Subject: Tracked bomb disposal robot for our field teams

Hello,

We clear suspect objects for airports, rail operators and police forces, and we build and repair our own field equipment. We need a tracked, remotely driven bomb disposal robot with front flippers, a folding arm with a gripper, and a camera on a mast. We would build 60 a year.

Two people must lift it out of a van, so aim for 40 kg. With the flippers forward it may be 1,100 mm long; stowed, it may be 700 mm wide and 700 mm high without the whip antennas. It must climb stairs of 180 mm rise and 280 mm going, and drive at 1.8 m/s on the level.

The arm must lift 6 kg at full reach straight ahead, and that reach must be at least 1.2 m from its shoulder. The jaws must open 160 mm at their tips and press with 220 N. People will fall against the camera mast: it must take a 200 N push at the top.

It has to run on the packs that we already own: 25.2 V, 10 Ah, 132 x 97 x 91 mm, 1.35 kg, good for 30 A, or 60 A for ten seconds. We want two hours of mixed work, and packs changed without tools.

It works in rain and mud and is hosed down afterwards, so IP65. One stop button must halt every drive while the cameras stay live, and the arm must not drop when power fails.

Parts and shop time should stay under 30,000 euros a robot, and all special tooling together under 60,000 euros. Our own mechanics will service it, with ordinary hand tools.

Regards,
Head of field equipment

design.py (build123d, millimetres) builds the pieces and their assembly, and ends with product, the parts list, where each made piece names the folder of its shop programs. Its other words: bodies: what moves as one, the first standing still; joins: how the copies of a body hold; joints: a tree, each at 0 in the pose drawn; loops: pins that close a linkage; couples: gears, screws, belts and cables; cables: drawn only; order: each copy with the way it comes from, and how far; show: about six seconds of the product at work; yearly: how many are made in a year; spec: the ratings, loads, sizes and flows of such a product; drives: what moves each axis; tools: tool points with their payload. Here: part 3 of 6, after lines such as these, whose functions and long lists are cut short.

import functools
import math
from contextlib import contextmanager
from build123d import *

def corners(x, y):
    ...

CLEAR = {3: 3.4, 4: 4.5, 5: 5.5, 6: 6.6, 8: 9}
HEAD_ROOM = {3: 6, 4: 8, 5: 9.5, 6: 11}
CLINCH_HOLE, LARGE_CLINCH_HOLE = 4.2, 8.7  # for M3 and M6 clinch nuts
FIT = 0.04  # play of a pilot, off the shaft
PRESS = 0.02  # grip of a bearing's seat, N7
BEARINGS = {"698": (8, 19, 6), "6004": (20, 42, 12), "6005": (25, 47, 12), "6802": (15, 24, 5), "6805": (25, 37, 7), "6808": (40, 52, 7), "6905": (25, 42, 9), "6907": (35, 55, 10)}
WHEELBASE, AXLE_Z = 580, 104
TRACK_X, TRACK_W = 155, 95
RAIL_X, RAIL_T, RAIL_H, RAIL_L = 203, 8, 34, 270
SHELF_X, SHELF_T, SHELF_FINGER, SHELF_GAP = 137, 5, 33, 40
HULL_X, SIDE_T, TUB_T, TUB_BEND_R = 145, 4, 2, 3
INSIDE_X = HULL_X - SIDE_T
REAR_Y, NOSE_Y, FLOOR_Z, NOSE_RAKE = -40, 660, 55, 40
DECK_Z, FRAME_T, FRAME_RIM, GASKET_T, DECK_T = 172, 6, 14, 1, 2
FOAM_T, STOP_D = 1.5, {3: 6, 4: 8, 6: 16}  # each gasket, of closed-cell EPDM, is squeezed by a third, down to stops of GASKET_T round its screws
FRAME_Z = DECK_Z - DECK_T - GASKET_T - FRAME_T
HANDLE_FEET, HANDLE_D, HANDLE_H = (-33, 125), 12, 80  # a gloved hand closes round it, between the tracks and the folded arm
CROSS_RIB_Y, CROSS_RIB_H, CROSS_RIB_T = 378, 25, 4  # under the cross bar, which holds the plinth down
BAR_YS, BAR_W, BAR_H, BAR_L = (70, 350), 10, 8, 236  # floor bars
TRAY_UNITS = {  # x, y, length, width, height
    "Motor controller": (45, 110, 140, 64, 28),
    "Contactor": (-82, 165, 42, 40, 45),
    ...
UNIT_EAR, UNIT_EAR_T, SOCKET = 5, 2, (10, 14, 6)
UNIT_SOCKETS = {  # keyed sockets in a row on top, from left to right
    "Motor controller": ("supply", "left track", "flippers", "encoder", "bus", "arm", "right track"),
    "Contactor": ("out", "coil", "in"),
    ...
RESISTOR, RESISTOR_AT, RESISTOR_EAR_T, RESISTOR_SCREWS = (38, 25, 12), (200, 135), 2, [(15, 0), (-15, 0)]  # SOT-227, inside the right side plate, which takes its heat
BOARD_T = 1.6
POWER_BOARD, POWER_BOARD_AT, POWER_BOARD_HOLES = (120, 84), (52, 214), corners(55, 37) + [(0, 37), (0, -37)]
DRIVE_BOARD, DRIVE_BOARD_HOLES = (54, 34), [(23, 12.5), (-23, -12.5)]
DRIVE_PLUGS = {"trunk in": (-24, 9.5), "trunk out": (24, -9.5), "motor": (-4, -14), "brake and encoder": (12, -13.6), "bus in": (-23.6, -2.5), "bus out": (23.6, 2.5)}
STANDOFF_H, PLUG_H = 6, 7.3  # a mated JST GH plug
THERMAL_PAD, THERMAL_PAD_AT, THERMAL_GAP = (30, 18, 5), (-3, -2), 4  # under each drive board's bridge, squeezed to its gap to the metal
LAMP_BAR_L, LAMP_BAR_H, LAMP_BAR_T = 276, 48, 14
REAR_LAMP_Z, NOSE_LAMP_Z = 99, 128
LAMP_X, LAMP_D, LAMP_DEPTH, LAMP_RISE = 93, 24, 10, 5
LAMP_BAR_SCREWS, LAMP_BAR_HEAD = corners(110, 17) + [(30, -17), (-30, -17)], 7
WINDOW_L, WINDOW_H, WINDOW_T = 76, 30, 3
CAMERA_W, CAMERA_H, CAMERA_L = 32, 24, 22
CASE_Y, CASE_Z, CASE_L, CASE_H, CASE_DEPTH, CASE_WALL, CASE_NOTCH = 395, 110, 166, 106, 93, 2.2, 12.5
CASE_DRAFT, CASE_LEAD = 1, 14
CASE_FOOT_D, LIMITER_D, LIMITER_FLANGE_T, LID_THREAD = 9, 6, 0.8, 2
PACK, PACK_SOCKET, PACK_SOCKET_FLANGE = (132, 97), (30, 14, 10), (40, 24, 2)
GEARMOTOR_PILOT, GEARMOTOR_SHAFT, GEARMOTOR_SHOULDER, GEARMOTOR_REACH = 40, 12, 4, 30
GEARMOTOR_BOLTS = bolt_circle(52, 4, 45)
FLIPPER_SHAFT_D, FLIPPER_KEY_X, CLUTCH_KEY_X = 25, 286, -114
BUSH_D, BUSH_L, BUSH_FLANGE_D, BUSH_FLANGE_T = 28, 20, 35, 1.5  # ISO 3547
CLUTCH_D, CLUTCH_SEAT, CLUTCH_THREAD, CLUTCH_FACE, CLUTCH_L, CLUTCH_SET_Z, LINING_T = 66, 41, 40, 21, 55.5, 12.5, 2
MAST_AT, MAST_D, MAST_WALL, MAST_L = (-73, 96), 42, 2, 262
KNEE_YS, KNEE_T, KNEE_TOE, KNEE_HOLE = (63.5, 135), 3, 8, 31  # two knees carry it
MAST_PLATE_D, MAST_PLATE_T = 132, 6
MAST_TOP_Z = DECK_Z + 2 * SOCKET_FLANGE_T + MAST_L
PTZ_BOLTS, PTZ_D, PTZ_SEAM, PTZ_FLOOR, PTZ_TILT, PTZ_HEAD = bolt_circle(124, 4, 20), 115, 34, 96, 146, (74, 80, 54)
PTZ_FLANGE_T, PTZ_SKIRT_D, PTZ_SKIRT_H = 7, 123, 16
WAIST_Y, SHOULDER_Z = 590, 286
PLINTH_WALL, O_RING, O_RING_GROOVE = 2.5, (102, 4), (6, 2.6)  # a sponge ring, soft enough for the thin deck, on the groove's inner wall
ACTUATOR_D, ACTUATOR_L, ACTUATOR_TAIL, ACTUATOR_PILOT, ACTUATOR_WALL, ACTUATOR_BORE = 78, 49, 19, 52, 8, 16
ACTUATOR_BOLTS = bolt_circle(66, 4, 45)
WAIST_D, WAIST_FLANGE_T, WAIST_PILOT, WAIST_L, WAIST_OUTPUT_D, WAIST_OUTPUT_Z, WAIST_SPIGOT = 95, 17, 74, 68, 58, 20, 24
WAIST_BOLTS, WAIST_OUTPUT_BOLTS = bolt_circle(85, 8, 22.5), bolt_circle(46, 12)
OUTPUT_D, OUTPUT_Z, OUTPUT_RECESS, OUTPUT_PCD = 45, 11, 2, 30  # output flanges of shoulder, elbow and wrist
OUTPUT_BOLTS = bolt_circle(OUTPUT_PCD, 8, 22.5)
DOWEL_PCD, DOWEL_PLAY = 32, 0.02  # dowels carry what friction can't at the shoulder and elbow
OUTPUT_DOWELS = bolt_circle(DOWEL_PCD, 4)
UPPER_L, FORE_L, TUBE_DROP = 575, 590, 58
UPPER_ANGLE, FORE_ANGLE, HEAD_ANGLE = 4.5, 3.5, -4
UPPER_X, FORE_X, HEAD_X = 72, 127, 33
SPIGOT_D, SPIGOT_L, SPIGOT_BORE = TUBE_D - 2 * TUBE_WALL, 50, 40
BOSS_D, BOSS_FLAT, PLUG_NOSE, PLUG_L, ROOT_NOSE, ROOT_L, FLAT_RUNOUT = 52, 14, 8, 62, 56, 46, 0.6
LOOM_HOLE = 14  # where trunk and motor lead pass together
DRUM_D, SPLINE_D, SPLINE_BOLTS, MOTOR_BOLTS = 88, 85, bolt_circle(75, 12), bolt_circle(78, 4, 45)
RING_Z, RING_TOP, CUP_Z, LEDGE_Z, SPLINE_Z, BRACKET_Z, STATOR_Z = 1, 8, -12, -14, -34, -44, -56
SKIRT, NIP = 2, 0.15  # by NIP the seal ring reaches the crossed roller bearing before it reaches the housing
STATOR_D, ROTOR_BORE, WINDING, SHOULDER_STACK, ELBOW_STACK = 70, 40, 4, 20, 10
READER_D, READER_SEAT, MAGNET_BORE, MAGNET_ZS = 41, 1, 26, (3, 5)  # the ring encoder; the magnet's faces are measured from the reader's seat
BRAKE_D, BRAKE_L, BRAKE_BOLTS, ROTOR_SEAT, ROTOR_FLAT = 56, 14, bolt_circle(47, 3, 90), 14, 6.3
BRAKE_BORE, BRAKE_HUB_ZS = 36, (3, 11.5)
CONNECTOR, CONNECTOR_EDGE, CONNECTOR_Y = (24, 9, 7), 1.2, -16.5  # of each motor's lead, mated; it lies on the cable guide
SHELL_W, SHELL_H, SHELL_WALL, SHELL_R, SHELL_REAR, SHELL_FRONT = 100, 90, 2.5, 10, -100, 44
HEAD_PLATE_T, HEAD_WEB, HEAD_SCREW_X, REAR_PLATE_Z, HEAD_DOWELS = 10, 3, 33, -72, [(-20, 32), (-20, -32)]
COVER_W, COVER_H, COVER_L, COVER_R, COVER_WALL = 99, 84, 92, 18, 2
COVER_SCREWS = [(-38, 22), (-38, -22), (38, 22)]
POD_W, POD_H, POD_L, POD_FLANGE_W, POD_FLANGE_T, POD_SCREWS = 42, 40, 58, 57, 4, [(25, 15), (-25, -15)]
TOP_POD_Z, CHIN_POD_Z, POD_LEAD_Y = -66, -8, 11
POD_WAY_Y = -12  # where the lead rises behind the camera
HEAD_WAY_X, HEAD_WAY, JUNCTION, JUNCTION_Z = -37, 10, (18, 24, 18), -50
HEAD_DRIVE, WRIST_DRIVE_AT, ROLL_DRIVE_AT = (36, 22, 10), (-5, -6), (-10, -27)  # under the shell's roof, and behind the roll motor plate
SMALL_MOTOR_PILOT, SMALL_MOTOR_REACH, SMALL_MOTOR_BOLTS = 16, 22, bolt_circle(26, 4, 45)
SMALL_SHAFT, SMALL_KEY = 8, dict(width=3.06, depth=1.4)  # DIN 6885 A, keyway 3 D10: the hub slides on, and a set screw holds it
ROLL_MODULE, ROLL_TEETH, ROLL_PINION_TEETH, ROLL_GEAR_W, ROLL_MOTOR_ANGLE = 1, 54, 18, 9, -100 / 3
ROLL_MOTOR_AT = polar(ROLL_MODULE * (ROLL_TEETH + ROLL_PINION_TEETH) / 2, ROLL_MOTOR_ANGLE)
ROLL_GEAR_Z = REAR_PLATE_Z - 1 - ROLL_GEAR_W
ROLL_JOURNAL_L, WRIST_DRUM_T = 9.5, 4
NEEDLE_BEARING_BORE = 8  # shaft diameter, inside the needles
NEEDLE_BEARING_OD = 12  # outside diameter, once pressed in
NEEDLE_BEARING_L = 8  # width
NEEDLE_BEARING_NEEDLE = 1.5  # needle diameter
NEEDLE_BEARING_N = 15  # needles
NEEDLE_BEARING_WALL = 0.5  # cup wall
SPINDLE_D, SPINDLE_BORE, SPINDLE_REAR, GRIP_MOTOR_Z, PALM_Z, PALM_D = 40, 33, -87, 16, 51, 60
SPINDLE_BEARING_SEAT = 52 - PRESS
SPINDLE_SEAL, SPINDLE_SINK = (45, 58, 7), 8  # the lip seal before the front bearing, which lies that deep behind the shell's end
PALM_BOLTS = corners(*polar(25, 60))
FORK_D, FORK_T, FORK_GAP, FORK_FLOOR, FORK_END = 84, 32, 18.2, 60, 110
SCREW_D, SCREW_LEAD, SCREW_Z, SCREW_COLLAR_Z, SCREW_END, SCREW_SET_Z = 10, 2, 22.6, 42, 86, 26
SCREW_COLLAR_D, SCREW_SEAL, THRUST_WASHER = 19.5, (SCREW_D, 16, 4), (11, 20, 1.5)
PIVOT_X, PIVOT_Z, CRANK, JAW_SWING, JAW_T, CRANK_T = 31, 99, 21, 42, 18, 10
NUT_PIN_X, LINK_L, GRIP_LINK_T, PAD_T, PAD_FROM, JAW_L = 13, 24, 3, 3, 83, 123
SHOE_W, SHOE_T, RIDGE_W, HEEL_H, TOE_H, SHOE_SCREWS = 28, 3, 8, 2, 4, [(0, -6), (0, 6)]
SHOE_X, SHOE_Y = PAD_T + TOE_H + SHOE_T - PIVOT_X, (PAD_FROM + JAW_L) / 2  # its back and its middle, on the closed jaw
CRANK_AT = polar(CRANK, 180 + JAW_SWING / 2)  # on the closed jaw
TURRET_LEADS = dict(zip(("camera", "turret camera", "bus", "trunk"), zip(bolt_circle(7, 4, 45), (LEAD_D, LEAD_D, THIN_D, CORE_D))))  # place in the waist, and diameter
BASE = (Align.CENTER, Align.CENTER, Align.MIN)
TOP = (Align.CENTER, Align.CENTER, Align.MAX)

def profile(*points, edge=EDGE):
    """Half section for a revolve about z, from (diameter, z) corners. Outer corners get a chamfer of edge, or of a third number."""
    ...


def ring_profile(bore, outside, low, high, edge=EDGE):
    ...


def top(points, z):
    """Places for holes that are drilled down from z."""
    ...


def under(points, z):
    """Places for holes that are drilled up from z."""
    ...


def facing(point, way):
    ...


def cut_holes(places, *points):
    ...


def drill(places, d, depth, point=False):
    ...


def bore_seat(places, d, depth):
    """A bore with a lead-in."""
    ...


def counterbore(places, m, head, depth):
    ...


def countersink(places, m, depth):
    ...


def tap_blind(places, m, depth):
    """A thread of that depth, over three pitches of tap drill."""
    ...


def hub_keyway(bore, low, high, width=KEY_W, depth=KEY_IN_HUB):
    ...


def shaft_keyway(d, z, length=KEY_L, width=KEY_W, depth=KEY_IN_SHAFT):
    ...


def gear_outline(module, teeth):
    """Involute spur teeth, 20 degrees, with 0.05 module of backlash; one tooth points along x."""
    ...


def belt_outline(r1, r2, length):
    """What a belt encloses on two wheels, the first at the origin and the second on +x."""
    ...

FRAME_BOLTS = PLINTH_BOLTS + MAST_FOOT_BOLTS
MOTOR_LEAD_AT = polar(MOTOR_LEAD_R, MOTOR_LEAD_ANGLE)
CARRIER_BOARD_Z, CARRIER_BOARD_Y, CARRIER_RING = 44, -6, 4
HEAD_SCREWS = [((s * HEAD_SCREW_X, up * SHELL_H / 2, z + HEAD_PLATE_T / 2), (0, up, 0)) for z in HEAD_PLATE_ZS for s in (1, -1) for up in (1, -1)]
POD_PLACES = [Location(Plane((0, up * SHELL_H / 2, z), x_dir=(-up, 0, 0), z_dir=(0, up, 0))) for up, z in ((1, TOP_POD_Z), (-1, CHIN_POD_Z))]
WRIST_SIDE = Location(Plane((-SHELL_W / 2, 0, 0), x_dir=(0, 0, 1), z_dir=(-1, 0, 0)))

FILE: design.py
def make_head_shell():
    with BuildPart() as shell:
        with BuildSketch(Plane.XY.offset(SHELL_REAR)):
            RectangleRounded(SHELL_W, SHELL_H, SHELL_R)
            RectangleRounded(SHELL_W - 2 * SHELL_WALL, SHELL_H - 2 * SHELL_WALL, SHELL_R - SHELL_WALL, mode=Mode.SUBTRACT)
        extrude(amount=SHELL_FRONT - SHELL_REAR)
        drill([facing(*screw) for screw in HEAD_SCREWS], CLEAR[4], SHELL_WALL)
        drill([pod * Pos(x, y) for pod in POD_PLACES for x, y in POD_SCREWS], 3, SHELL_WALL)
        drill([pod * Pos(0, POD_LEAD_Y) for pod in POD_PLACES], HEAD_WAY, SHELL_WALL)
        drill([WRIST_SIDE], ACTUATOR_PILOT, SHELL_WALL)
        drill([WRIST_SIDE * Pos(x, y) for x, y in ACTUATOR_BOLTS], CLEAR[5], SHELL_WALL)
        drill([WRIST_SIDE * Pos(x, y, SHELL_WALL - SHELL_W) for x, y in ACTUATOR_BOLTS], 10, SHELL_WALL)  # for the driver
    return shell.part


def head_plate(pockets=()):
    """A bulkhead that fills the shell, with four threads in its rim. The pockets (x, y, length, width) leave a web."""
    width, height = SHELL_W - 2 * SHELL_WALL - 0.2, SHELL_H - 2 * SHELL_WALL - 0.2
    with BuildSketch() as outline:
        RectangleRounded(width, height, SHELL_R - SHELL_WALL + 1)
    extrude(outline.sketch, HEAD_PLATE_T)
    for x, y, length, breadth in pockets:
        with BuildSketch(Plane.XY.offset(HEAD_WEB)) as pocket:
            with Locations((x, y)):
                RectangleRounded(length, breadth, 5.5)
        extrude(pocket.sketch, HEAD_PLATE_T, mode=Mode.SUBTRACT)
    tap_blind([facing((x, y, HEAD_PLATE_T / 2), (0, y, 0)) for x, y in corners(HEAD_SCREW_X, height / 2)], 4, 8.6)


def spindle_seat():
    """For a 6808 bearing."""
    bore_seat(top([(0, 0)], HEAD_PLATE_T), SPINDLE_BEARING_SEAT, BEARINGS["6808"][2])
    drill(top([(0, 0)], HEAD_PLATE_T), 48, HEAD_PLATE_T)


def make_bearing_plate():
    """Seats a 45 x 58 lip seal, and behind it, in a boss, a 6808 bearing."""
    _, seal_seat, seal_width = SPINDLE_SEAL
    with BuildPart() as plate:
        head_plate()
        with BuildSketch():  # a pocket round the seat, in the inner face
            RectangleRounded(91, 58, 5.5)
            RectangleRounded(57, 81, 5.5)
            Circle(seal_seat / 2 + 2.5, mode=Mode.SUBTRACT)
        extrude(amount=HEAD_PLATE_T - HEAD_WEB, mode=Mode.SUBTRACT)
        Cylinder(28.5, SPINDLE_SINK, align=TOP)
        bore_seat(top([(0, 0)], HEAD_PLATE_T), seal_seat, seal_width)
        bore_seat(top([(0, 0)], HEAD_PLATE_T - seal_width), SPINDLE_BEARING_SEAT, SPINDLE_SINK - seal_width + BEARINGS["6808"][2])
        drill(top([(0, 0)], HEAD_PLATE_T), 48, HEAD_PLATE_T + SPINDLE_SINK)
    return plate.part


def make_rear_bearing_plate():
    """Goes in face down. It carries both the spindle and the roll pinion's needle bearing, and so fixes the gears' centres."""
    pinion = (ROLL_MOTOR_AT[0], -ROLL_MOTOR_AT[1])
    with BuildPart() as plate:
        head_plate([(HEAD_WAY_X, 0, 17, 56), (-HEAD_WAY_X, -9, 17, 40), (7, 34.5, 43, 12), (7, -34.5, 43, 12)])
        spindle_seat()
        drill(top([pinion], HEAD_PLATE_T), NEEDLE_BEARING_OD - PRESS, HEAD_PLATE_T)
        drill(top(HEAD_DOWELS, HEAD_PLATE_T), 4 + DOWEL_PLAY, HEAD_PLATE_T)
        drill(top([(HEAD_WAY_X, 0)], HEAD_PLATE_T), HEAD_WAY, HEAD_PLATE_T)
    return plate.part


ROLL_MOTOR_SCREWS = [(ROLL_MOTOR_AT[0] + x, ROLL_MOTOR_AT[1] + y) for x, y in SMALL_MOTOR_BOLTS]


def make_roll_motor_plate():
    with BuildPart() as plate:
        head_plate([(7, 27.5, 43, 26), (-30, 0, 31, 31), (0, -27.5, 29, 26), (30, 3.5, 31, 17)])
        drill(top([(0, 0)], HEAD_PLATE_T), 22.1, HEAD_PLATE_T)  # slip ring
        drill(top([ROLL_MOTOR_AT], HEAD_PLATE_T), SMALL_MOTOR_PILOT, HEAD_PLATE_T)
        drill(top(HEAD_DOWELS, HEAD_PLATE_T), 4 + DOWEL_PLAY, HEAD_PLATE_T)
        counterbore(top(ROLL_MOTOR_SCREWS, HEAD_PLATE_T), 3, 3.2, HEAD_PLATE_T)
        counterbore(top(COVER_SCREWS, HEAD_PLATE_T), 4, 4.5, HEAD_PLATE_T)
        drill(top([(HEAD_WAY_X + 2, 0), (0, 28)], HEAD_PLATE_T), LOOM_HOLE, HEAD_PLATE_T)
    return plate.part

def make_head_cover():
    with BuildPart() as cover:
        with BuildSketch():
            RectangleRounded(COVER_W, COVER_H, COVER_R)
        extrude(amount=-COVER_L)
        fillet(cover.faces().sort_by(Axis.Z)[0].edges(), 4)
        with BuildSketch():
            RectangleRounded(COVER_W - 2 * COVER_WALL, COVER_H - 2 * COVER_WALL, COVER_R - COVER_WALL)
        extrude(amount=COVER_WALL - COVER_L, mode=Mode.SUBTRACT)
        with BuildSketch():
            with Locations(*[(x + math.copysign(2.5, x), y) for x, y in COVER_SCREWS]):
                Rectangle(16, 11)
        extrude(amount=-14)
        drill(top(COVER_SCREWS, 0), 5, 10)
    return cover.part


def make_wrist_drum():
    """Its end is sunk for the screw heads."""
    inside = DRUM_D - 4
    with BuildPart() as drum:
        revolve(profile((inside, 0.5 - ACTUATOR_L), (DRUM_D, 0.5 - ACTUATOR_L), (DRUM_D, ACTUATOR_WALL, 1), (inside, ACTUATOR_WALL, 0), (inside, WRIST_DRUM_T), (ACTUATOR_PILOT, WRIST_DRUM_T), (ACTUATOR_PILOT, 0),
                        (inside, 0)), Axis.Z)
        drill(top(ACTUATOR_BOLTS, WRIST_DRUM_T), CLEAR[5], WRIST_DRUM_T)
    return drum.part


POD_AXIS = POD_H - 16


def make_camera_pod():
    """Stands on z = 0 and looks along +y."""
    with BuildPart() as pod:
        with BuildSketch():
            RectangleRounded(POD_FLANGE_W, POD_L, 4)
        extrude(amount=POD_FLANGE_T)
        Box(POD_W, POD_L, POD_H, align=BASE)
        fillet(pod.edges().group_by(Axis.Z)[-1], 4)
        with BuildSketch(Plane((0, POD_L / 2, POD_AXIS), x_dir=(1, 0, 0), z_dir=(0, -1, 0))):
            RectangleRounded(CAMERA_W + 0.4, CAMERA_H + 0.4, 3.5)
        extrude(amount=POD_L - 4, mode=Mode.SUBTRACT)
        with Locations((0, -3)):
            Box(POD_W - 10, POD_L - 14, POD_AXIS - CAMERA_H / 2 - 3, align=BASE, mode=Mode.SUBTRACT)
        drill(under([(0, POD_WAY_Y)], 0), 10, POD_AXIS)
        drill(top(POD_SCREWS, POD_FLANGE_T), CLEAR[3], POD_FLANGE_T)
    return pod.part


SPINDLE_KEY = dict(length=8, width=3, depth=1.8)


def make_spindle():
    """Holds the gripper's gearmotor; DIN 471 groove behind the gear."""
    wall, shoulder = GRIP_MOTOR_Z + 5, SHELL_FRONT - SPINDLE_SINK
    with BuildPart() as spindle:
        revolve(profile((SPINDLE_BORE, SPINDLE_REAR), (SPINDLE_D, SPINDLE_REAR), (SPINDLE_D, ROLL_GEAR_Z - 2, 0), (37.5, ROLL_GEAR_Z - 2), (37.5, ROLL_GEAR_Z), (SPINDLE_D, ROLL_GEAR_Z, 0), (SPINDLE_D, shoulder),
                        (43.6, shoulder), (43.6, shoulder + 0.3), (SPINDLE_SEAL[0] - FIT, shoulder + 1), (SPINDLE_SEAL[0] - FIT, SHELL_FRONT + 1), (PALM_D, SHELL_FRONT + 1), (PALM_D, PALM_Z), (SPINDLE_BORE, PALM_Z), (SPINDLE_BORE, wall), (SMALL_MOTOR_PILOT, wall),
                        (SMALL_MOTOR_PILOT, GRIP_MOTOR_Z, 0), (SPINDLE_BORE, GRIP_MOTOR_Z)), Axis.Z)
        shaft_keyway(SPINDLE_D, ROLL_GEAR_Z + ROLL_GEAR_W / 2 + 0.5, **SPINDLE_KEY)
        drill(top(SMALL_MOTOR_BOLTS, wall), CLEAR[3], 5)
        drill(top(PALM_BOLTS, PALM_Z), 4, PALM_Z - SHELL_FRONT - 1)
        drill([facing((SPINDLE_D / 2, 0, SCREW_SET_Z), (1, 0, 0))], 5.5, 5)  # reaches the lead screw's set screw
    return spindle.part


def make_roll_gear():
    with BuildPart() as gear:
        extrude(gear_outline(ROLL_MODULE, ROLL_TEETH), ROLL_GEAR_W)
        Cylinder(43.6 / 2, ROLL_GEAR_W + 1, align=BASE)
        drill(under([(0, 0)], 0), SPINDLE_D + FIT, ROLL_GEAR_W + 1)
        hub_keyway(SPINDLE_D, 0, ROLL_GEAR_W + 1, 3, 1.4)
    return gear.part


PINION_HUB_L = 7


ROLL_SOCKET_END, ROLL_JOURNAL = SMALL_MOTOR_REACH + SHELL_REAR - ROLL_GEAR_Z + 1, NEEDLE_BEARING_BORE - 0.01


def make_roll_pinion():
    """Its journal runs in a needle bearing right beside the teeth, which takes the tooth force off the gearmotor."""
    with BuildPart() as pinion:
        extrude(gear_outline(ROLL_MODULE, ROLL_PINION_TEETH), ROLL_GEAR_W)
        Cylinder(7.5, PINION_HUB_L, align=TOP)
        revolve(profile((0, ROLL_GEAR_W), (ROLL_JOURNAL, ROLL_GEAR_W, 0), (ROLL_JOURNAL, ROLL_GEAR_W + ROLL_JOURNAL_L), (0, ROLL_GEAR_W + ROLL_JOURNAL_L)), Axis.Z)
        drill(under([(0, 0)], -PINION_HUB_L), SMALL_SHAFT, PINION_HUB_L + ROLL_SOCKET_END, point=True)
        hub_keyway(SMALL_SHAFT, -PINION_HUB_L, ROLL_SOCKET_END - 2, **SMALL_KEY)
        drill([facing((0, 7.5, -PINION_HUB_L / 2), (0, 1, 0))], 3, 5)
    return pinion.part


PALM_FLANGE_T = 6


def make_palm():
    """A fork for the jaws; behind it the seats of a lip seal and a 51100 thrust bearing."""
    face = PALM_Z + PALM_FLANGE_T
    with BuildPart() as palm:
        revolve(profile((24.2, PALM_Z - 6), (SPINDLE_BORE - FIT, PALM_Z - 6), (SPINDLE_BORE - FIT, PALM_Z), (PALM_D, PALM_Z), (PALM_D, FORK_FLOOR + 2), (FORK_D, PIVOT_Z - 11), (FORK_D, FORK_END, 4),
                        (SCREW_D + 0.2, FORK_END, 0), (SCREW_D + 0.2, PALM_Z + SCREW_SEAL[2], 0), (SCREW_SEAL[1], PALM_Z + SCREW_SEAL[2]), (SCREW_SEAL[1], PALM_Z), (24.2, PALM_Z)), Axis.Z)
        with Locations((0, FORK_T, face), (0, -FORK_T, face)):
            Box(FORK_D, FORK_T, FORK_END, align=BASE, mode=Mode.SUBTRACT)
        with Locations((0, 0, FORK_FLOOR)):
            Box(FORK_D, FORK_GAP, FORK_END, align=BASE, mode=Mode.SUBTRACT)
        drill(top(PALM_BOLTS, face), CLEAR[4], PALM_FLANGE_T)
        drill([facing((s * PIVOT_X, FORK_T / 2, PIVOT_Z), (0, 1, 0)) for s in (1, -1)], 6, FORK_T)
    return palm.part


def make_lead_screw():  # Tr 10 x 2, cut with 60 degree flanks
    """Its collar bears on the thrust bearing when the jaws close, and on a thrust washer when they open."""
    with BuildPart() as screw:
        revolve(profile((0, SCREW_Z), (SCREW_COLLAR_D, SCREW_Z, 0.3), (SCREW_COLLAR_D, SCREW_COLLAR_Z), (SCREW_D, SCREW_COLLAR_Z), (SCREW_D, SCREW_END, 1.3), (0, SCREW_END)), Axis.Z)
        drill(under([(0, 0)], SCREW_Z), SMALL_SHAFT, GRIP_MOTOR_Z + SMALL_MOTOR_REACH - SCREW_Z + 1, point=True)
        hub_keyway(SMALL_SHAFT, SCREW_Z, GRIP_MOTOR_Z + SMALL_MOTOR_REACH - 1, **SMALL_KEY)
        drill([facing((0, SCREW_COLLAR_D / 2, SCREW_SET_Z), (0, 1, 0))], 4, SCREW_COLLAR_D / 2 - 2.5)
    return screw.part


NUT_L = 14


def make_grip_nut():
    """Lies flat, like the jaws: y along the screw."""
    with BuildPart() as nut:
        with BuildSketch():
            RectangleRounded(2 * NUT_PIN_X + 12, NUT_L, 4)
        extrude(amount=CRANK_T / 2, both=True)
        Box(12.4, NUT_L, JAW_T)
        drill([facing((0, NUT_L / 2, 0), (0, 1, 0))], SCREW_D, NUT_L)
        drill(top([(NUT_PIN_X, 0), (-NUT_PIN_X, 0)], CRANK_T / 2), 5, CRANK_T)
    return nut.part


def make_grip_link():
    with BuildPart() as link:
        with BuildSketch():
            with Locations((0, LINK_L / 2)):
                SlotCenterToCenter(LINK_L, 11, rotation=90)
        extrude(amount=GRIP_LINK_T)
        drill(top([(0, 0), (0, LINK_L)], GRIP_LINK_T), 5.1, GRIP_LINK_T)
    return link.part


def make_jaw():
    """Drawn closed, about its pivot: x outward, y forward."""
    with BuildPart() as jaw:
        with BuildSketch() as finger:
            Polygon((-9, 0), (9, 0), (21, 60), (SHOE_X + 11, 96), (SHOE_X + 5, JAW_L), (SHOE_X, JAW_L), (SHOE_X, PAD_FROM), (6, 56), align=None)
            fillet(finger.vertices().filter_by(lambda p: 10 < p.Y < 100 and p.X > SHOE_X + 1), 12)
            Circle(9)
        extrude(amount=JAW_T / 2, both=True)
        with BuildSketch() as crank:
            with Locations(Rot(0, 0, 180 + JAW_SWING / 2)):
                add(belt_outline(8, 6, CRANK))
            add(finger.sketch)
            fillet(crank.vertices().filter_by(lambda p: abs(math.hypot(p.X, p.Y) - 9) < 0.8 and p.X < 5), 3.5)
        extrude(amount=CRANK_T / 2, both=True)
        drill(top([(0, 0)], JAW_T / 2), 6.05, JAW_T)
        drill(top([CRANK_AT], CRANK_T / 2), 5, CRANK_T)
        drill([facing((SHOE_X, SHOE_Y + y, 0), (-1, 0, 0)) for _, y in SHOE_SCREWS], 4, 15)
    return jaw.part


RIDGES = [((PAD_FROM + RIDGE_W - JAW_L) / 2, HEEL_H), ((JAW_L - RIDGE_W - PAD_FROM) / 2, TOE_H)]


def make_jaw_shoe():
    """A round load beds between its two ridges; the toe stands higher, against the jaws' splay.
    At half the grip and a friction of 0.6 they hold a 60 mm pipe against 4 N m of twist; 6 kg taken 25 mm off centre ask 1.5."""
    with BuildPart() as shoe:
        with BuildSketch():
            RectangleRounded(SHOE_W, JAW_L - PAD_FROM, 2)
        extrude(amount=SHOE_T)
        for y, height in RIDGES:
            with BuildSketch():
                RectangleRounded(SHOE_W, JAW_L - PAD_FROM, 2)
                with Locations((0, y)):
                    Rectangle(SHOE_W, RIDGE_W, mode=Mode.INTERSECT)
            extrude(amount=SHOE_T + height)
        countersink(top(SHOE_SCREWS, SHOE_T), 4, SHOE_T)
    return shoe.part


def make_jaw_pad():
    with BuildPart() as pad:
        with BuildSketch():
            RectangleRounded(SHOE_W, RIDGE_W, 2)
        extrude(amount=PAD_T)
    return pad.part


# ================================================================ Boards


def board(size, holes, tails=()):
    with BuildPart() as plate:
        with BuildSketch():
            RectangleRounded(*size, 3)
        extrude(amount=BOARD_T)
        drill(top(holes, BOARD_T), 3.2, BOARD_T)
        for x, y in tails:
            drill(top([(x, y - 3), (x, y + 3)], BOARD_T), 2, BOARD_T)
    return plate.part


def make_drive_board():
    return board(DRIVE_BOARD, DRIVE_BOARD_HOLES, [DRIVE_PLUGS["trunk in"], DRIVE_PLUGS["trunk out"]])


def make_power_board():
    return board(POWER_BOARD, POWER_BOARD_HOLES)


# ================================================================ Bought parts, modelled to their catalogue sizes

CAP_HEAD = {3: (5.5, 2.5), 4: (7, 3), 5: (8.5, 4), 6: (10, 5), 8: (13, 6)}  # diameter, key
BUTTON_HEAD = {3: (5.7, 1.65, 2), 4: (7.6, 2.2, 2.5), 5: (9.5, 2.75, 3), 6: (10.5, 3.3, 4), 8: (14, 4.4, 5)}  # diameter, height, key


def turned(*points, edge=0):
    with BuildPart() as piece:
        revolve(profile(*points, edge=edge), Axis.Z)
    return piece.part


def tube(bore, outside, low, high, edge=0):
    return turned((bore, low), (outside, low), (outside, high), (bore, high), edge=edge)


def socket_screw(m, length, head, key, depth):
    with BuildPart() as screw:
        revolve(profile((0, -length), (m, -length, 0.12 * m), *head, (0, head[-1][1]), edge=0), Axis.Z)
        with BuildSketch(Plane.XY.offset(head[-1][1])):
            RegularPolygon(key / 2, 6, major_radius=False)
        extrude(amount=-depth, mode=Mode.SUBTRACT)
    return screw.part


def make_cap_screw(m, length):
    d, key = CAP_HEAD[m]
    return socket_screw(m, length, [(m, 0), (d, 0), (d, m, 0.1 * m)], key, 0.55 * m)


def make_button_screw(m, length):
    d, height, key = BUTTON_HEAD[m]
    return socket_screw(m, length, [(m, 0), (d, 0), (d, 0.15 * height), (0.85 * d, 0.55 * height), (1.25 * key, height)], key, 0.6 * height)


def make_countersunk_screw(m, length):
    return socket_screw(m, length, [(m, -0.62 * m), (2.24 * m, 0)], BUTTON_HEAD[m][2], 0.44 * m)


def make_set_screw(m, length):
    return socket_screw(m, length, [(m, 0)], m / 2, 0.4 * length)


def make_shoulder_screw():
    return socket_screw(6, 11, [(6, -2.6), (4.6, -2.6), (4.6, 0), (8, 0), (8, 30), (13, 30), (13, 35.5, 0.5)], 4, 3.3)


def make_thumb_screw():
    return turned((0, -12), (5, -12), (5, 0), (10, 0), (10, 4), (20, 4), (20, 9), (0, 9), edge=0.6)


def make_captive_screw():
    return turned((0, -12), (4, -12, 0.4), (4, -7), (3, -6.5), (3, 0), (10, 0, 0.4), (10, 4, 0.6), (0, 4))


def hexagon(flats, bore, height, stud=0):
    with BuildPart() as nut:
        with BuildSketch():
            RegularPolygon(flats / 2, 6, major_radius=False)
        extrude(amount=height)
        drill(top([(0, 0)], height), bore, height - bool(stud))
        if stud:
            Cylinder(bore / 2, stud, align=TOP)
    return nut.part


def make_clutch_nut():
    with BuildPart() as nut:
        revolve(profile((CLUTCH_THREAD, 0), (56, 0), (56, 8.5), (50, 8.5), (50, 12), (CLUTCH_THREAD, 12)), Axis.Z)
        with PolarLocations(28, 4):
            Box(5, 6, 8.5, align=BASE, mode=Mode.SUBTRACT)
    return nut.part


def make_clinch_nut():
    return turned((3, -0.9), (4.2, -0.9), (4.2, 0), (6.3, 0), (6.3, 1.5), (3, 1.5))


def make_large_clinch_nut():
    return turned((6, -0.9), (LARGE_CLINCH_HOLE, -0.9), (LARGE_CLINCH_HOLE, 0), (11, 0), (11, 4), (6, 4))


def make_limiter():
    return turned((4.2, -GASKET_T), (LIMITER_D, -GASKET_T), (LIMITER_D, CASE_WALL), (9, CASE_WALL), (9, CASE_WALL + LIMITER_FLANGE_T), (4.2, CASE_WALL + LIMITER_FLANGE_T))


def make_gland():
    return hexagon(15, 5, 3.5) + tube(5, 12, -8, 0) + turned((5, 3.5), (12, 3.5), (12, 5.5), (16.7, 5.5), (16.7, 17), (12, 22), (5, 22))


def make_vent():
    with BuildPart() as vent:
        revolve(profile((8, -10), (12, -10), (12, 0), (15.5, 0), (15.5, 7, 1), (0, 7), (0, 4), (8, 4)), Axis.Z)
        with BuildSketch():
            RegularPolygon(8, 6, major_radius=False)
            Circle(4, mode=Mode.SUBTRACT)
        extrude(amount=3)
    return vent.part


def make_thermal_pad():
    """Drawn as cut: it reaches into the board that squeezes it."""
    with BuildPart() as pad:
        Box(*THERMAL_PAD, align=BASE)
    return pad.part


def make_dowel(d, length):
    return turned((0, 0), (d, 0), (d, length), (0, length), edge=0.1 * d)


def make_standoff():
    return hexagon(5.5, 3, STANDOFF_H, 5)


def make_inner_ring(bore, outside, width):
    return tube(bore, bore + 0.32 * (outside - bore), 0, width, 0.3)


def make_outer_ring(bore, outside, width):
    return tube(bore + 0.32 * (outside - bore) + 0.4, outside, 0, width, 0.3)


def make_needle_bearing_cup():
    with BuildPart() as cup:
        Cylinder(NEEDLE_BEARING_OD / 2, NEEDLE_BEARING_L)
        fillet(cup.edges().filter_by(GeomType.CIRCLE), 0.8 * NEEDLE_BEARING_WALL)  # drawn and rolled over
        Cylinder(NEEDLE_BEARING_OD / 2 - NEEDLE_BEARING_WALL, NEEDLE_BEARING_L - 2 * NEEDLE_BEARING_WALL, mode=Mode.SUBTRACT)
        Cylinder(NEEDLE_BEARING_BORE / 2 + 0.2 * NEEDLE_BEARING_NEEDLE, NEEDLE_BEARING_L, mode=Mode.SUBTRACT)  # the lips keep the cage in
    return Pos(0, 0, NEEDLE_BEARING_L / 2) * cup.part


def make_needle_bearing_needles():
    middle, room = (NEEDLE_BEARING_BORE + NEEDLE_BEARING_NEEDLE) / 2, NEEDLE_BEARING_L - 2 * NEEDLE_BEARING_WALL
    with BuildPart() as needles:
        Cylinder(middle + 0.25 * NEEDLE_BEARING_NEEDLE, room - 0.2)  # the cage
        Cylinder(middle - 0.2 * NEEDLE_BEARING_NEEDLE, room, mode=Mode.SUBTRACT)
        with PolarLocations(middle, NEEDLE_BEARING_N):
            Cylinder(NEEDLE_BEARING_NEEDLE / 2 - 0.01, room - 0.4 * NEEDLE_BEARING_NEEDLE - 0.6)
    return Pos(0, 0, NEEDLE_BEARING_L / 2) * needles.part


def make_flanged_bush():
    bore = FLIPPER_SHAFT_D + 0.06
    return turned((bore, -BUSH_L), (BUSH_D, -BUSH_L, 0.5), (BUSH_D, 0), (BUSH_FLANGE_D, 0), (BUSH_FLANGE_D, BUSH_FLANGE_T), (bore, BUSH_FLANGE_T))


def make_lip_seal(shaft, seat, width):
    return turned((shaft, 0), (seat, 0, 0.3), (seat, width, 0.3), (shaft + 2, width), (shaft + 2, 2), (shaft, 1))


def make_circlip(bore, outside, thickness):
    with BuildPart() as clip:
        revolve(ring_profile(bore, outside, 0, thickness, 0), Axis.Z)
        Box(outside, 0.15 * bore, thickness, align=(Align.MAX, Align.CENTER, Align.MIN), mode=Mode.SUBTRACT)
    return clip.part


def make_key(width, length, height=None):
    """Lies along z, on the floor of its keyway, which is x = 0."""
    with BuildPart() as key:
        with BuildSketch(Plane((0, 0, 0), x_dir=(0, 0, 1), z_dir=(1, 0, 0))):
            SlotOverall(length, width)
        extrude(amount=height or width)
    return key.part


def make_o_ring():
    bore, cord = O_RING
    return Solid.make_torus((bore + cord) / 2, cord / 2)


def make_grommet(hole, wall, blind=False):
    """Its groove runs from z = 0 down."""
    lip, bore = hole + 2.6, hole - 3
    face = [(bore, 0), (0, 0), (0, 1.2)] if blind else [(bore, 1.2)]
    return turned(*face, (lip, 1.2), (lip, 0), (hole, 0), (hole, -wall), (lip, -wall), (lip, -wall - 1.2), (bore, -wall - 1.2), edge=0.3)


def make_bent_grommet(hole, wall, radius):
    """Drawn as it lies in a round wall of that outer radius, whose axis runs along x; its groove runs from z = 0 down."""
    lip = 0.9
    with BuildPart() as grommet:
        revolve(ring_profile(hole - 3, hole + 2.6, -radius / 2, lip + 1, 0), Axis.Z)
        with BuildSketch(Plane((0, 0, -radius), x_dir=(0, 0, -1), z_dir=(1, 0, 0))):
            Circle(radius)
            Circle(radius - wall, mode=Mode.SUBTRACT)
        extrude(amount=hole, both=True, mode=Mode.SUBTRACT)
        revolve(ring_profile(hole - 3, hole, -radius / 2, lip + 1, 0), Axis.Z)
        with BuildSketch(Plane((0, 0, -radius), x_dir=(0, 0, -1), z_dir=(1, 0, 0))):
            Circle(radius + lip)
            Circle(radius - wall - lip, mode=Mode.SUBTRACT)
        extrude(amount=hole, both=True, mode=Mode.INTERSECT)
    return grommet.part


def make_blanking_plug(hole):
    """Its ribs are drawn a little into the hole."""
    return turned((0, -3), (hole - 0.6, -3), (hole + 0.3, -2.2), (hole - 0.2, -1.8), (hole + 0.3, -1), (hole - 0.2, -0.6), (hole - 0.2, 0), (hole + 2.6, 0), (hole + 1.6, 1), (0, 1))


def make_turret_bung():
    """Closes the hull's top: each lead has a hole of its own."""
    with BuildPart() as bung:
        add(make_bung(ACTUATOR_BORE, 0))
        for spot, d in TURRET_LEADS.values():
            drill(under([spot], 0), d, 8)
    return bung.part


def make_bung(hole, bore):
    """Its ribs are drawn a little into the hole."""
    return turned((bore, 0), (hole - 0.6, 0), (hole + 0.3, 2), (hole - 0.2, 4), (hole + 0.3, 6), (hole - 0.6, 8), (bore, 8))


def make_junction():
    with BuildPart() as block:
        Box(*JUNCTION)
        fillet(block.edges().filter_by(Axis.X), 2)
    return block.part


def make_head_drive():
    """Stands on z = 0, with two keyed sockets on top."""
    with BuildPart() as block:
        Box(*HEAD_DRIVE, align=BASE)
        fillet(block.edges().filter_by(Axis.Z), 2)
        with BuildSketch(*top([(HEAD_DRIVE[0] / 4, 0), (-HEAD_DRIVE[0] / 4, 0)], HEAD_DRIVE[2])):
            Trapezoid(SOCKET[0] - 2, SOCKET[1] - 2, 85)
        extrude(amount=-4, mode=Mode.SUBTRACT)
    return block.part


def connector_half(plug):
    """Lies on z = 0; the plug is the half on +x, and its keyed nose enters the socket."""
    length, width, height = CONNECTOR
    with BuildPart() as half:
        Box(length / 2, width, height, align=(Align.MIN if plug else Align.MAX, Align.CENTER, Align.MIN))
        chamfer(half.edges().filter_by(Axis.X), CONNECTOR_EDGE)
        with BuildSketch(Plane.YZ):
            with Locations((0, height / 2)):
                Trapezoid(width - 2, height - 2, 80)
        extrude(amount=-6, mode=Mode.ADD if plug else Mode.SUBTRACT)
    return half.part


def stack_length(stack):
    return sum(length for _, length in stack)


def stack_corners(stack):
    """Of a gearmotor's body, from its back to its face at z = 0."""
    ends = [-stack_length(stack[:k]) for k in range(len(stack) + 1)]
    return [(0, ends[-1])] + [(stack[k][0], z) for k in reversed(range(len(stack))) for z in (ends[k + 1], ends[k])]


def make_gearmotor(stack):
    with BuildPart() as motor:
        revolve(profile(*stack_corners(stack), (GEARMOTOR_PILOT - FIT, 0), (GEARMOTOR_PILOT - FIT, 3), (15.1, 3), (15.1, -10), (0, -10)), Axis.Z)
        drill(top(GEARMOTOR_BOLTS, 0), 5, 10)
    return motor.part


def make_gearmotor_shaft(d, reach, key, key_length):
    with BuildPart() as shaft:
        revolve(profile((0, -9.9), (15, -9.9), (15, GEARMOTOR_SHOULDER), (d - 0.02, GEARMOTOR_SHOULDER), (d - 0.02, reach), (0, reach)), Axis.Z)
        with Locations((d / 2 - key / 2 - 0.5, 0, reach - 2 - key_length / 2)):
            add(make_key(key - 0.04, key_length))
    return shaft.part


def make_small_gearmotor(stack):
    with BuildPart() as motor:
        revolve(profile(*stack_corners(stack), (SMALL_MOTOR_PILOT - FIT, 0), (SMALL_MOTOR_PILOT - FIT, 2), (8.1, 2), (8.1, -6), (0, -6)), Axis.Z)
        drill(top(SMALL_MOTOR_BOLTS, 0), 3, 7)
    return motor.part


def make_small_gearmotor_shaft():
    with BuildPart() as shaft:
        revolve(profile((0, -5.9), (7.98, -5.9), (7.98, SMALL_MOTOR_REACH), (0, SMALL_MOTOR_REACH)), Axis.Z)
        with Locations((SMALL_SHAFT / 2 - 1.8, 0, 13.5)):
            add(make_key(2.96, 14))
    return shaft.part


def make_actuator_case():
    pilot, back = ACTUATOR_PILOT - FIT, -ACTUATOR_L - ACTUATOR_TAIL
    with BuildPart() as case:
        revolve(profile((ACTUATOR_BORE, back, 2), (pilot, back), (pilot, -ACTUATOR_L), (ACTUATOR_D, -ACTUATOR_L), (ACTUATOR_D, 0), (pilot, 0), (pilot, 3), (OUTPUT_D + 0.1, 3), (OUTPUT_D + 0.1, -10),
                        (ACTUATOR_BORE, -10)), Axis.Z)
        drill(top(ACTUATOR_BOLTS, 0) + under(ACTUATOR_BOLTS, -ACTUATOR_L), 5, 11)
    return case.part


def make_actuator_output():
    with BuildPart() as output:
        revolve(ring_profile(ACTUATOR_BORE, OUTPUT_D - FIT, -9.9, OUTPUT_Z), Axis.Z)
        drill(top(OUTPUT_BOLTS, OUTPUT_Z), 5, 11)
    return output.part


def make_waist_case():
    """z = 0 is the underside of its flange."""
    with BuildPart() as case:
        revolve(profile((ACTUATOR_BORE, -WAIST_L, 2), (WAIST_PILOT - 2, -WAIST_L), (WAIST_PILOT - 2, -ACTUATOR_WALL), (WAIST_PILOT - FIT, -ACTUATOR_WALL), (WAIST_PILOT - FIT, 0), (WAIST_D, 0),
                        (WAIST_D, WAIST_FLANGE_T, 1), (WAIST_OUTPUT_D + 0.1, WAIST_FLANGE_T), (WAIST_OUTPUT_D + 0.1, 1), (ACTUATOR_BORE, 1)), Axis.Z)
        drill(under(WAIST_BOLTS, 0), 5, 11)
    return case.part


def make_waist_output():
    recess = WAIST_OUTPUT_Z - OUTPUT_RECESS - 1
    with BuildPart() as output:
        revolve(profile((ACTUATOR_BORE, 1.1), (WAIST_OUTPUT_D, 1.1), (WAIST_OUTPUT_D, WAIST_OUTPUT_Z), (WAIST_SPIGOT, WAIST_OUTPUT_Z), (WAIST_SPIGOT, recess), (ACTUATOR_BORE, recess)), Axis.Z)
        drill(top(WAIST_OUTPUT_BOLTS, WAIST_OUTPUT_Z), 5, 11)
    return output.part


def make_circular_spline():
    with BuildPart() as spline:
        revolve(ring_profile(63.7, SPLINE_D - 0.02, BRACKET_Z, SPLINE_Z), Axis.Z)
        drill(top(SPLINE_BOLTS, SPLINE_Z), CLEAR[4], SPLINE_Z - BRACKET_Z)
    return spline.part


def make_flexspline():
    with BuildPart() as cup:
        revolve(profile((20, CUP_Z), (40, CUP_Z), (40, CUP_Z - 4), (63.5, CUP_Z - 4), (63.5, BRACKET_Z + 0.5), (62.3, BRACKET_Z + 0.5), (62.3, CUP_Z - 5), (20, CUP_Z - 5), edge=0), Axis.Z)
        drill(top(OUTPUT_BOLTS, CUP_Z), CLEAR[5], 5)
        drill(top(OUTPUT_DOWELS, CUP_Z), 4 + DOWEL_PLAY, 5)
    return cup.part


def with_flat_bore(blank, low, high, flat_low, flat_high):
    with BuildPart() as piece:
        add(blank)
        drill(top([(0, 0)], high), ROTOR_SEAT, high - low)
        with Locations((ROTOR_FLAT + 0.02, 0, flat_low)):
            Box(1, 7, flat_high - flat_low, align=(Align.MIN, Align.CENTER, Align.MIN))
    return piece.part


def make_wave_generator():
    low = BRACKET_Z - SKIRT
    return with_flat_bore(turned((0, low), (17.6, low), (17.6, BRACKET_Z + 1), (62.2, BRACKET_Z + 1), (62.2, SPLINE_Z), (0, SPLINE_Z)), low, SPLINE_Z, BRACKET_Z + 0.5, SPLINE_Z)


def make_stator(stack):
    return turned((50, WINDING), (66, WINDING), (66, 0), (STATOR_D, 0), (STATOR_D, -stack), (66, -stack), (66, -stack - WINDING), (50, -stack - WINDING))


def make_rotor(stack):
    return tube(ROTOR_BORE, 48.8, -stack, 0)


def make_brake():
    """z runs away from its mounting face."""
    with BuildPart() as brake:
        revolve(profile((30, 0), (BRAKE_D, 0), (BRAKE_D, BRAKE_L), (BRAKE_BORE, BRAKE_L), (BRAKE_BORE, 5), (30, 5)), Axis.Z)
        counterbore(top([(x, -y) for x, y in BRAKE_BOLTS], BRAKE_L), 3, BRAKE_L - 7.5, BRAKE_L)
        drill(top([(MOTOR_LEAD_AT[0], -MOTOR_LEAD_AT[1])], BRAKE_L), 7, BRAKE_L)
    return brake.part


def make_brake_hub():
    (low, high), disc = BRAKE_HUB_ZS, BRAKE_BORE - 0.2
    return with_flat_bore(turned((0, low), (20, low), (20, low + 3), (disc, low + 3), (disc, high), (0, high)), low, high, low, high)


def make_encoder_reader():
    with BuildPart() as reader:
        revolve(ring_profile(MAGNET_BORE, READER_D, 0, 2.2, 0), Axis.Z)
    return reader.part


def make_camera():
    """Looks along z from its front face."""
    with BuildPart() as camera:
        with BuildSketch():
            RectangleRounded(CAMERA_W, CAMERA_H, 4)
        extrude(amount=-CAMERA_L)
        cut_holes(top([(0, 0)], 0), (17, 0), (12, -2.5), (0, -1.2))
    return camera.part


def make_lamp():
    return turned((0, 0), (LAMP_D, 0), (LAMP_D, LAMP_DEPTH + 1.5), (LAMP_D - 4, LAMP_DEPTH + 1.5), (LAMP_D - 5, LAMP_DEPTH + 1), (12, LAMP_DEPTH + 2.5), (0, LAMP_DEPTH + 3))


def make_rear_handle():
    low, high = HANDLE_FEET[0] + 15, HANDLE_FEET[1] - 15
    with BuildPart() as handle:
        with BuildLine(Plane.YZ) as path:
            FilletPolyline((low, 0), (low, HANDLE_H), (high, HANDLE_H), (high, 0), radius=HANDLE_D)
        with BuildSketch():
            with Locations((0, low)):
                Circle(HANDLE_D / 2)
        sweep(path=path.line)
        with BuildSketch():
            with Locations((0, low - 7.5), (0, high + 7.5)):
                SlotCenterToCenter(15, HANDLE_D + 1, rotation=90)
        extrude(amount=3)
        drill(top([(0, y) for y in HANDLE_FEET], 3), CLEAR[4], 3)
    return handle.part


def make_battery():
    with BuildPart() as pack:
        with BuildSketch():
            RectangleRounded(PACK[0], PACK[1], 3)
        extrude(amount=CASE_DEPTH - CASE_WALL)
        fillet(pack.edges().group_by(Axis.Z)[0], 2)
        for (length, width, height), play in ((PACK_SOCKET_FLANGE, 1), (PACK_SOCKET, 0.2)):
            Box(length + play, width + play, height + 0.3, align=BASE, mode=Mode.SUBTRACT)
    return pack.part


def make_pack_socket():
    """Stands on the case's floor."""
    with BuildPart() as socket:
        Box(*PACK_SOCKET, align=BASE)
        chamfer(socket.edges().group_by(Axis.Z)[-1], 2)
        Box(*PACK_SOCKET_FLANGE, align=BASE)
        Cylinder((CASE_LEAD + 5.8) / 2, CASE_WALL - 0.4, align=TOP)
    return socket.part


def socket_places(name):
    """Along the middle of the unit's top."""
    length, count = TRAY_UNITS[name][2], len(UNIT_SOCKETS[name])
    return {label: (k + 0.5 - count / 2) * length / count for k, label in enumerate(UNIT_SOCKETS[name])}


def make_tray_unit(name):
    _, _, length, width, height = TRAY_UNITS[name]
    sockets = top([(x, 0) for x in socket_places(name).values()], height)
    with BuildPart() as unit:
        with BuildSketch():
            RectangleRounded(length, width, 3)
        extrude(amount=height)
        with BuildSketch():
            RectangleRounded(length + 4 * UNIT_EAR, 14, 3)
        extrude(amount=UNIT_EAR_T)
        drill(top([(s * (length / 2 + UNIT_EAR), 0) for s in (1, -1)], UNIT_EAR_T), CLEAR[3], UNIT_EAR_T)
        with BuildSketch(*sockets):
            Rectangle(*SOCKET[:2])
            Trapezoid(SOCKET[0] - 2, SOCKET[1] - 2, 85, mode=Mode.SUBTRACT)
        extrude(amount=SOCKET[2])
    return unit.part


def make_brake_resistor():
    length, width, height = RESISTOR
    with BuildPart() as resistor:
        with BuildSketch():
            RectangleRounded(length, width, 2)
        extrude(amount=height)
        with BuildSketch(Plane.XY.offset(RESISTOR_EAR_T)):
            with Locations((length / 2, 0), (-length / 2, 0)):
                SlotCenterToCenter(length - 2 * RESISTOR_SCREWS[0][0], HEAD_ROOM[4])
        extrude(amount=height, mode=Mode.SUBTRACT)
        drill(top(RESISTOR_SCREWS, RESISTOR_EAR_T), 4.2, RESISTOR_EAR_T)
    return resistor.part


def make_panel_part(*head):
    """A 22 mm body below the panel, and that head above it."""
    return turned((0, -40), (19, -40), (19, -14), (22, -14), (22, 0), *head, (0, head[-1][1]), edge=0.5)


def make_control_antenna():
    return turned((0, -12), (12, -12), (12, 0), (20, 0), (20, 14), (14, 18), (14, 70), (11, 78), (11, 130), (8, 140), (6.5, 222), (0, 222), edge=0.6)


def make_video_antenna():
    ribs = [corner for z in range(24, 104, 8) for corner in ((15, z), (12, z + 2), (12, z + 3), (15, z + 5))]  # its spring foot
    return turned((0, -12), (12, -12), (12, 0), (20, 0), (20, 14), (15, 18), *ribs, (15, 110), (12, 120), (11, 140), (6, 146), (4, 270), (3, 340), (0, 340), edge=0.6)

def make_ptz_base():
    """A bevelled skirt runs round its foot, scalloped for the screws."""
    with BuildPart() as base:
        revolve(profile((0, 1.5), (100, 1.5), (100, 0), (MAST_PLATE_D, 0), (MAST_PLATE_D, PTZ_FLANGE_T, 1.5), (PTZ_SKIRT_D, PTZ_FLANGE_T), (PTZ_SKIRT_D, PTZ_SKIRT_H), (PTZ_D + 1, PTZ_SKIRT_H + 3),
                        (PTZ_D + 1, PTZ_SEAM - 0.3, 1), (60.2, PTZ_SEAM - 0.3), (60.2, 10), (0, 10)), Axis.Z)
        drill(top(PTZ_BOLTS, PTZ_FLANGE_T), CLEAR[4], PTZ_FLANGE_T)
        drill(under(PTZ_BOLTS, PTZ_FLANGE_T), HEAD_ROOM[4] - 0.1, PTZ_SKIRT_H)
    return base.part


def make_ptz_yoke():
    with BuildPart() as yoke:
        revolve(profile((0, 10.1), (60, 10.1), (60, PTZ_SEAM), (PTZ_D + 1, PTZ_SEAM, 1), (PTZ_D - 1, PTZ_FLOOR), (PTZ_D - 5, PTZ_TILT), (PTZ_D - 10, PTZ_TILT + 20), (PTZ_D - 26, PTZ_TILT + 33), (0, PTZ_TILT + 33), edge=0), Axis.Z)
        with BuildSketch(Plane.YZ) as ears:  # seen from the side, the fork narrows to a round top
            Polygon((-62, 0), (62, 0), (62, PTZ_FLOOR - 14), (32, PTZ_TILT + 30), (-32, PTZ_TILT + 30), (-62, PTZ_FLOOR - 14), align=None)
            fillet(ears.vertices().group_by(Axis.Y)[-1], 22)
        extrude(amount=PTZ_D, both=True, mode=Mode.INTERSECT)
        with BuildSketch(Plane.YZ):
            Polygon((-62, PTZ_FLOOR - 16), (-44, PTZ_FLOOR), (44, PTZ_FLOOR), (62, PTZ_FLOOR - 16), (62, 200), (-62, 200), align=None)
        extrude(amount=PTZ_HEAD[0] / 2 + 1, both=True, mode=Mode.SUBTRACT)
        drill([facing((s * PTZ_HEAD[0] / 2, 0, PTZ_TILT), (-s, 0, 0)) for s in (1, -1)], 20.1, 8)
    return yoke.part


def make_ptz_head():
    width, length, height = PTZ_HEAD
    with BuildPart() as head:
        with BuildSketch(Plane.YZ) as side:
            Polygon((-length / 2, -height / 2 + 3), (length / 2, -height / 2 + 3), (length / 2, height / 2 - 1), (14, height / 2 + 6), (-14, height / 2 + 6), (-length / 2, height / 2 - 1), align=None)
            fillet(side.vertices(), 7)
        extrude(amount=width / 2, both=True)
        with Locations(*[(x, -length / 2, 0) for x in range(-28, 29, 8)]):
            Box(3, 3, height - 20, mode=Mode.SUBTRACT)  # cooling ribs
        cut_holes([facing((-10, length / 2, 2), (0, 1, 0))], (38, 0), (32, -4), (0, -2))  # zoom lens
        cut_holes([facing((24, length / 2, 2), (0, 1, 0))], (18, 0), (15, -2), (0, -1))
        with Locations(Rot(0, 90, 0)):
            Cylinder(10, width + 14)
    return head.part


# ================================================================ Building it: each copy's place and body, in the order of assembly

# Screws are A4-80 and, but for those in plastic and its inserts, set in a medium threadlocker, which also seals their holes; dowels and pins are set in retaining compound.
# Metal faces that close the hull, drums, links and head are bedded in a non-setting sealant, which also fills the grommets. None of these films is drawn
# The circular splines hold by friction: their screws alone are class 12.9, tightened to 4.5 N m, and their faces stay dry inside the sealed skirts.
PLACES, BODIES, JOINS, ORDER = {}, {"hull": []}, [], []
bench = [ORDER]
SCREW_NAMES = {"cap": "Cap screw", "button": "Button screw", "countersunk": "Countersunk screw", "set": "Set screw"}
X, Y, Z = Vector(1, 0, 0), Vector(0, 1, 0), Vector(0, 0, 1)


def place(piece, body, *places):
    """Sets copies of a piece on a body, and gives their names."""
    known = PLACES.setdefault(piece, [])
    names = [f"{piece}-{len(known) + k + 1}" for k in range(len(places))]
    known += places
    BODIES.setdefault(body, []).extend(names)
    return names


def along(at, axis="z"):
    return getattr(at, axis + "_axis").direction


def put(names, *path):
    """One step of the order; the path leads from the place outward."""
    if len(path) == 1:
        bench[-1].append({"put": names, "from": list(path[0].normalized()), "travel": path[0].length})
    else:
        bench[-1].append({"put": names, "path": [list(move) for move in path]} if path else {"put": names})


def fit(piece, body, at, way=60, to=None, by=None):
    """Places one copy. way: how far along its own z it comes from, or a path; to, by: what it is joined to, and how."""
    names = place(piece, body, at)
    put(names, *(way if isinstance(way, list) else [along(at) * way] if way else []))
    if to:
        JOINS.append([names[0], to, by])
    return names[0]


def screws(kind, m, length, body, places, *then):
    """then: the rest of their way out, where something stands over them."""
    names = place(f"{SCREW_NAMES[kind]} M{m}x{length}", body, *places)
    ways = [tuple(round(v, 5) for v in along(at)) for at in places]
    for way in dict.fromkeys(ways):
        put([name for name, own in zip(names, ways) if own == way], Vector(way) * (length + 4), *then)
    return names


def pattern(at, points, z, flip=False):
    return [at * spot for spot in (under if flip else top)(points, z)]


def unit(at, way, *parts):
    """The parts of one bought unit, as (piece, body) or (piece, body, place), put in together."""
    names = [place(part[0], part[1], part[2] if len(part) > 2 else at)[0] for part in parts]
    put(names, *(way if isinstance(way, list) else [along(at) * way] if way else []))
    return names


def bearing(size, at, way, seat, shaft):
    """seat and shaft: the bodies of its outer and inner ring."""
    return unit(at, way, (f"Bearing {size} outer ring", seat), (f"Bearing {size} inner ring", shaft))


def press(*pairs):
    JOINS.extend([a, b, "press"] for a, b in pairs)


@contextmanager
def aside(name, *path):
    """What is fitted inside is built on the bench, and then goes in along the path."""
    steps = []
    bench.append(steps)
    yield
    bench.pop()
    bench[-1].append({"group": name, "steps": steps})
    put(["@" + name], *path)


def axle(side, y, z=AXLE_Z):
    """x forward, z outward on that side, from the robot's middle plane."""
    return Location(Plane((0, y, z), x_dir=Y, z_dir=X * side))


def up(z):
    return Pos(0, 0, z)


FLIP = Rot(180, 0, 0)
SIDES = {1: "right", -1: "left"}
UPPER_ARM = axle(1, WAIST_Y, SHOULDER_Z) * Rot(0, 0, -UPPER_ANGLE)
ELBOW = UPPER_ARM * Pos(-UPPER_L, 0, 0)
FOREARM = ELBOW * Rot(0, 0, UPPER_ANGLE + FORE_ANGLE)
WRIST = FOREARM * Pos(FORE_L, TUBE_DROP, 0)
HEAD = WRIST * Rot(0, 0, HEAD_ANGLE - FORE_ANGLE) * up(HEAD_X) * Rot(0, 90, 0)
FLAT = HEAD * Location(Plane((0, 0, 0), x_dir=-X, z_dir=Y))  # the jaws' plane: x to the right, y forward
WRIST_DRIVE, ROLL_DRIVE = HEAD * Pos(WRIST_DRIVE_AT[0], SHELL_H / 2 - SHELL_WALL, WRIST_DRIVE_AT[1]) * Rot(90, 0, 0), HEAD * Pos(*ROLL_DRIVE_AT, SHELL_REAR) * FLIP
ELBOW_PLUG = ELBOW * Pos(0, -TUBE_DROP, UPPER_X) * Rot(0, 90, 0)
ELBOW_BOARD = ELBOW_PLUG * Location(Plane((0, CARRIER_BOARD_Y, PLUG_L + SPIGOT_L + CARRIER_BOARD_Z), x_dir=-Z, z_dir=Y))
PTZ = Pos(*MAST_AT, MAST_TOP_Z + MAST_PLATE_T)
LAMP_WALLS = [Location(Plane((0, y, z), x_dir=X * -way, z_dir=Y * way)) for y, z, way in ((REAR_Y, REAR_LAMP_Z, -1), (NOSE_Y, NOSE_LAMP_Z, 1))]


def shims(m, places, frame):
    names = place(f"Shim {m}x{STOP_D[m]}", "hull", *places)
    put(names, along(places[0]) * 20)
    JOINS.extend([name, frame, "glue"] for name in names)


def clinch_nuts(sheet, places, m=3):
    nuts = place(f"Clinch nut M{m}", "hull", *places)
    put(nuts, along(places[0]) * 10)
    press(*[(nut, sheet) for nut in nuts])


def gasket(piece, at, way, to):
    """Self-adhesive, and drawn as cut: it lies on the face that it sticks to, and reaches into the other. Its gap begins at at."""
    fit(piece, "hull", at * up((GASKET_T - FOAM_T) * (way < 0)), way, to, "glue")


def belt(piece, body, at, way):
    """The rubber is cured round its cords."""
    with aside(f"{piece.lower()} {len(PLACES.get(piece, [])) + 1}", along(at) * way):
        cords = fit(f"{piece} cord", body, at, None)
        fit(piece, body, at, TRACK_W + 10, cords, "overmould")


def build_hull():
    """TIG welded; then the seats of the stub axles are bored and faced in line, and it is coated."""
    tub = fit("Tub", "hull", Pos(), None)
    for at in LAMP_WALLS:
        clinch_nuts(tub, pattern(at, LAMP_BAR_SCREWS, -TUB_T, flip=True))
    for y in BAR_YS:
        fit("Floor bar", "hull", Pos(0, y, FLOOR_Z + TUB_T), 120, tub, "weld")
    walls = [fit("Right side plate", "hull", axle(1, 0) * up(INSIDE_X), 30, tub, "weld"), fit("Left side plate", "hull", axle(1, 0) * up(-HULL_X), -30, tub, "weld")]
    with aside("deck frame", Z * 50):
        frame = fit("Deck frame", "hull", up(FRAME_Z), None, tub, "weld")
        clinch_nuts(frame, under(FRAME_BOLTS, FRAME_Z), 6)
        rib = fit("Cross rib", "hull", Pos(0, CROSS_RIB_Y, FRAME_Z), -30, frame, "weld")
        for y in KNEE_YS:
            knee = fit("Mast knee", "hull", Pos(-INSIDE_X, y, FRAME_Z) * Rot(90, 0, 0), [Z * -30], frame, "weld")
            JOINS.append([knee, walls[1], "weld"])
    for side, wall in zip(SIDES, walls):
        JOINS.extend([[frame, wall, "weld"], [rib, wall, "weld"]])
        shelf = fit("Roller shelf", "hull", Pos(side * SHELF_X, WHEELBASE / 2, FLOOR_Z - SHELF_T) * Rot(0, 0, 90 - 90 * side), -30, wall, "weld")
        JOINS.append([shelf, tub, "weld"])
        fit("Roller rail", "hull", Location(Plane((side * RAIL_X, WHEELBASE / 2, FLOOR_Z - RAIL_H / 2), x_dir=Y * side, z_dir=X * side)), 30, shelf, "weld")


def build_lamps():
    for wall in LAMP_WALLS:
        at = wall * up(GASKET_T)
        for side in SIDES:
            fit("Grommet 8x2", "hull", wall * Pos(side * LAMP_X, LAMP_RISE, 0), 20)
        with aside(f"lamp bar {LAMP_WALLS.index(wall) + 1}", along(wall) * 40):
            bar = fit("Lamp bar", "hull", at, None)
            gasket("Lamp gasket", wall, -20, bar)
        screws("cap", 3, 12, "hull", pattern(at, LAMP_BAR_SCREWS, LAMP_BAR_T - LAMP_BAR_HEAD))
        fit("Camera", "hull", at * Pos(0, LAMP_RISE, LAMP_BAR_T - WINDOW_T - 0.5), 40, bar, "glue")
        fit("Window", "hull", at * Pos(0, LAMP_RISE, LAMP_BAR_T - WINDOW_T), 20, bar, "glue")
        for side in SIDES:
            fit("Lamp", "hull", at * Pos(side * LAMP_X, LAMP_RISE, LAMP_BAR_T - LAMP_DEPTH), 20, bar, "glue")
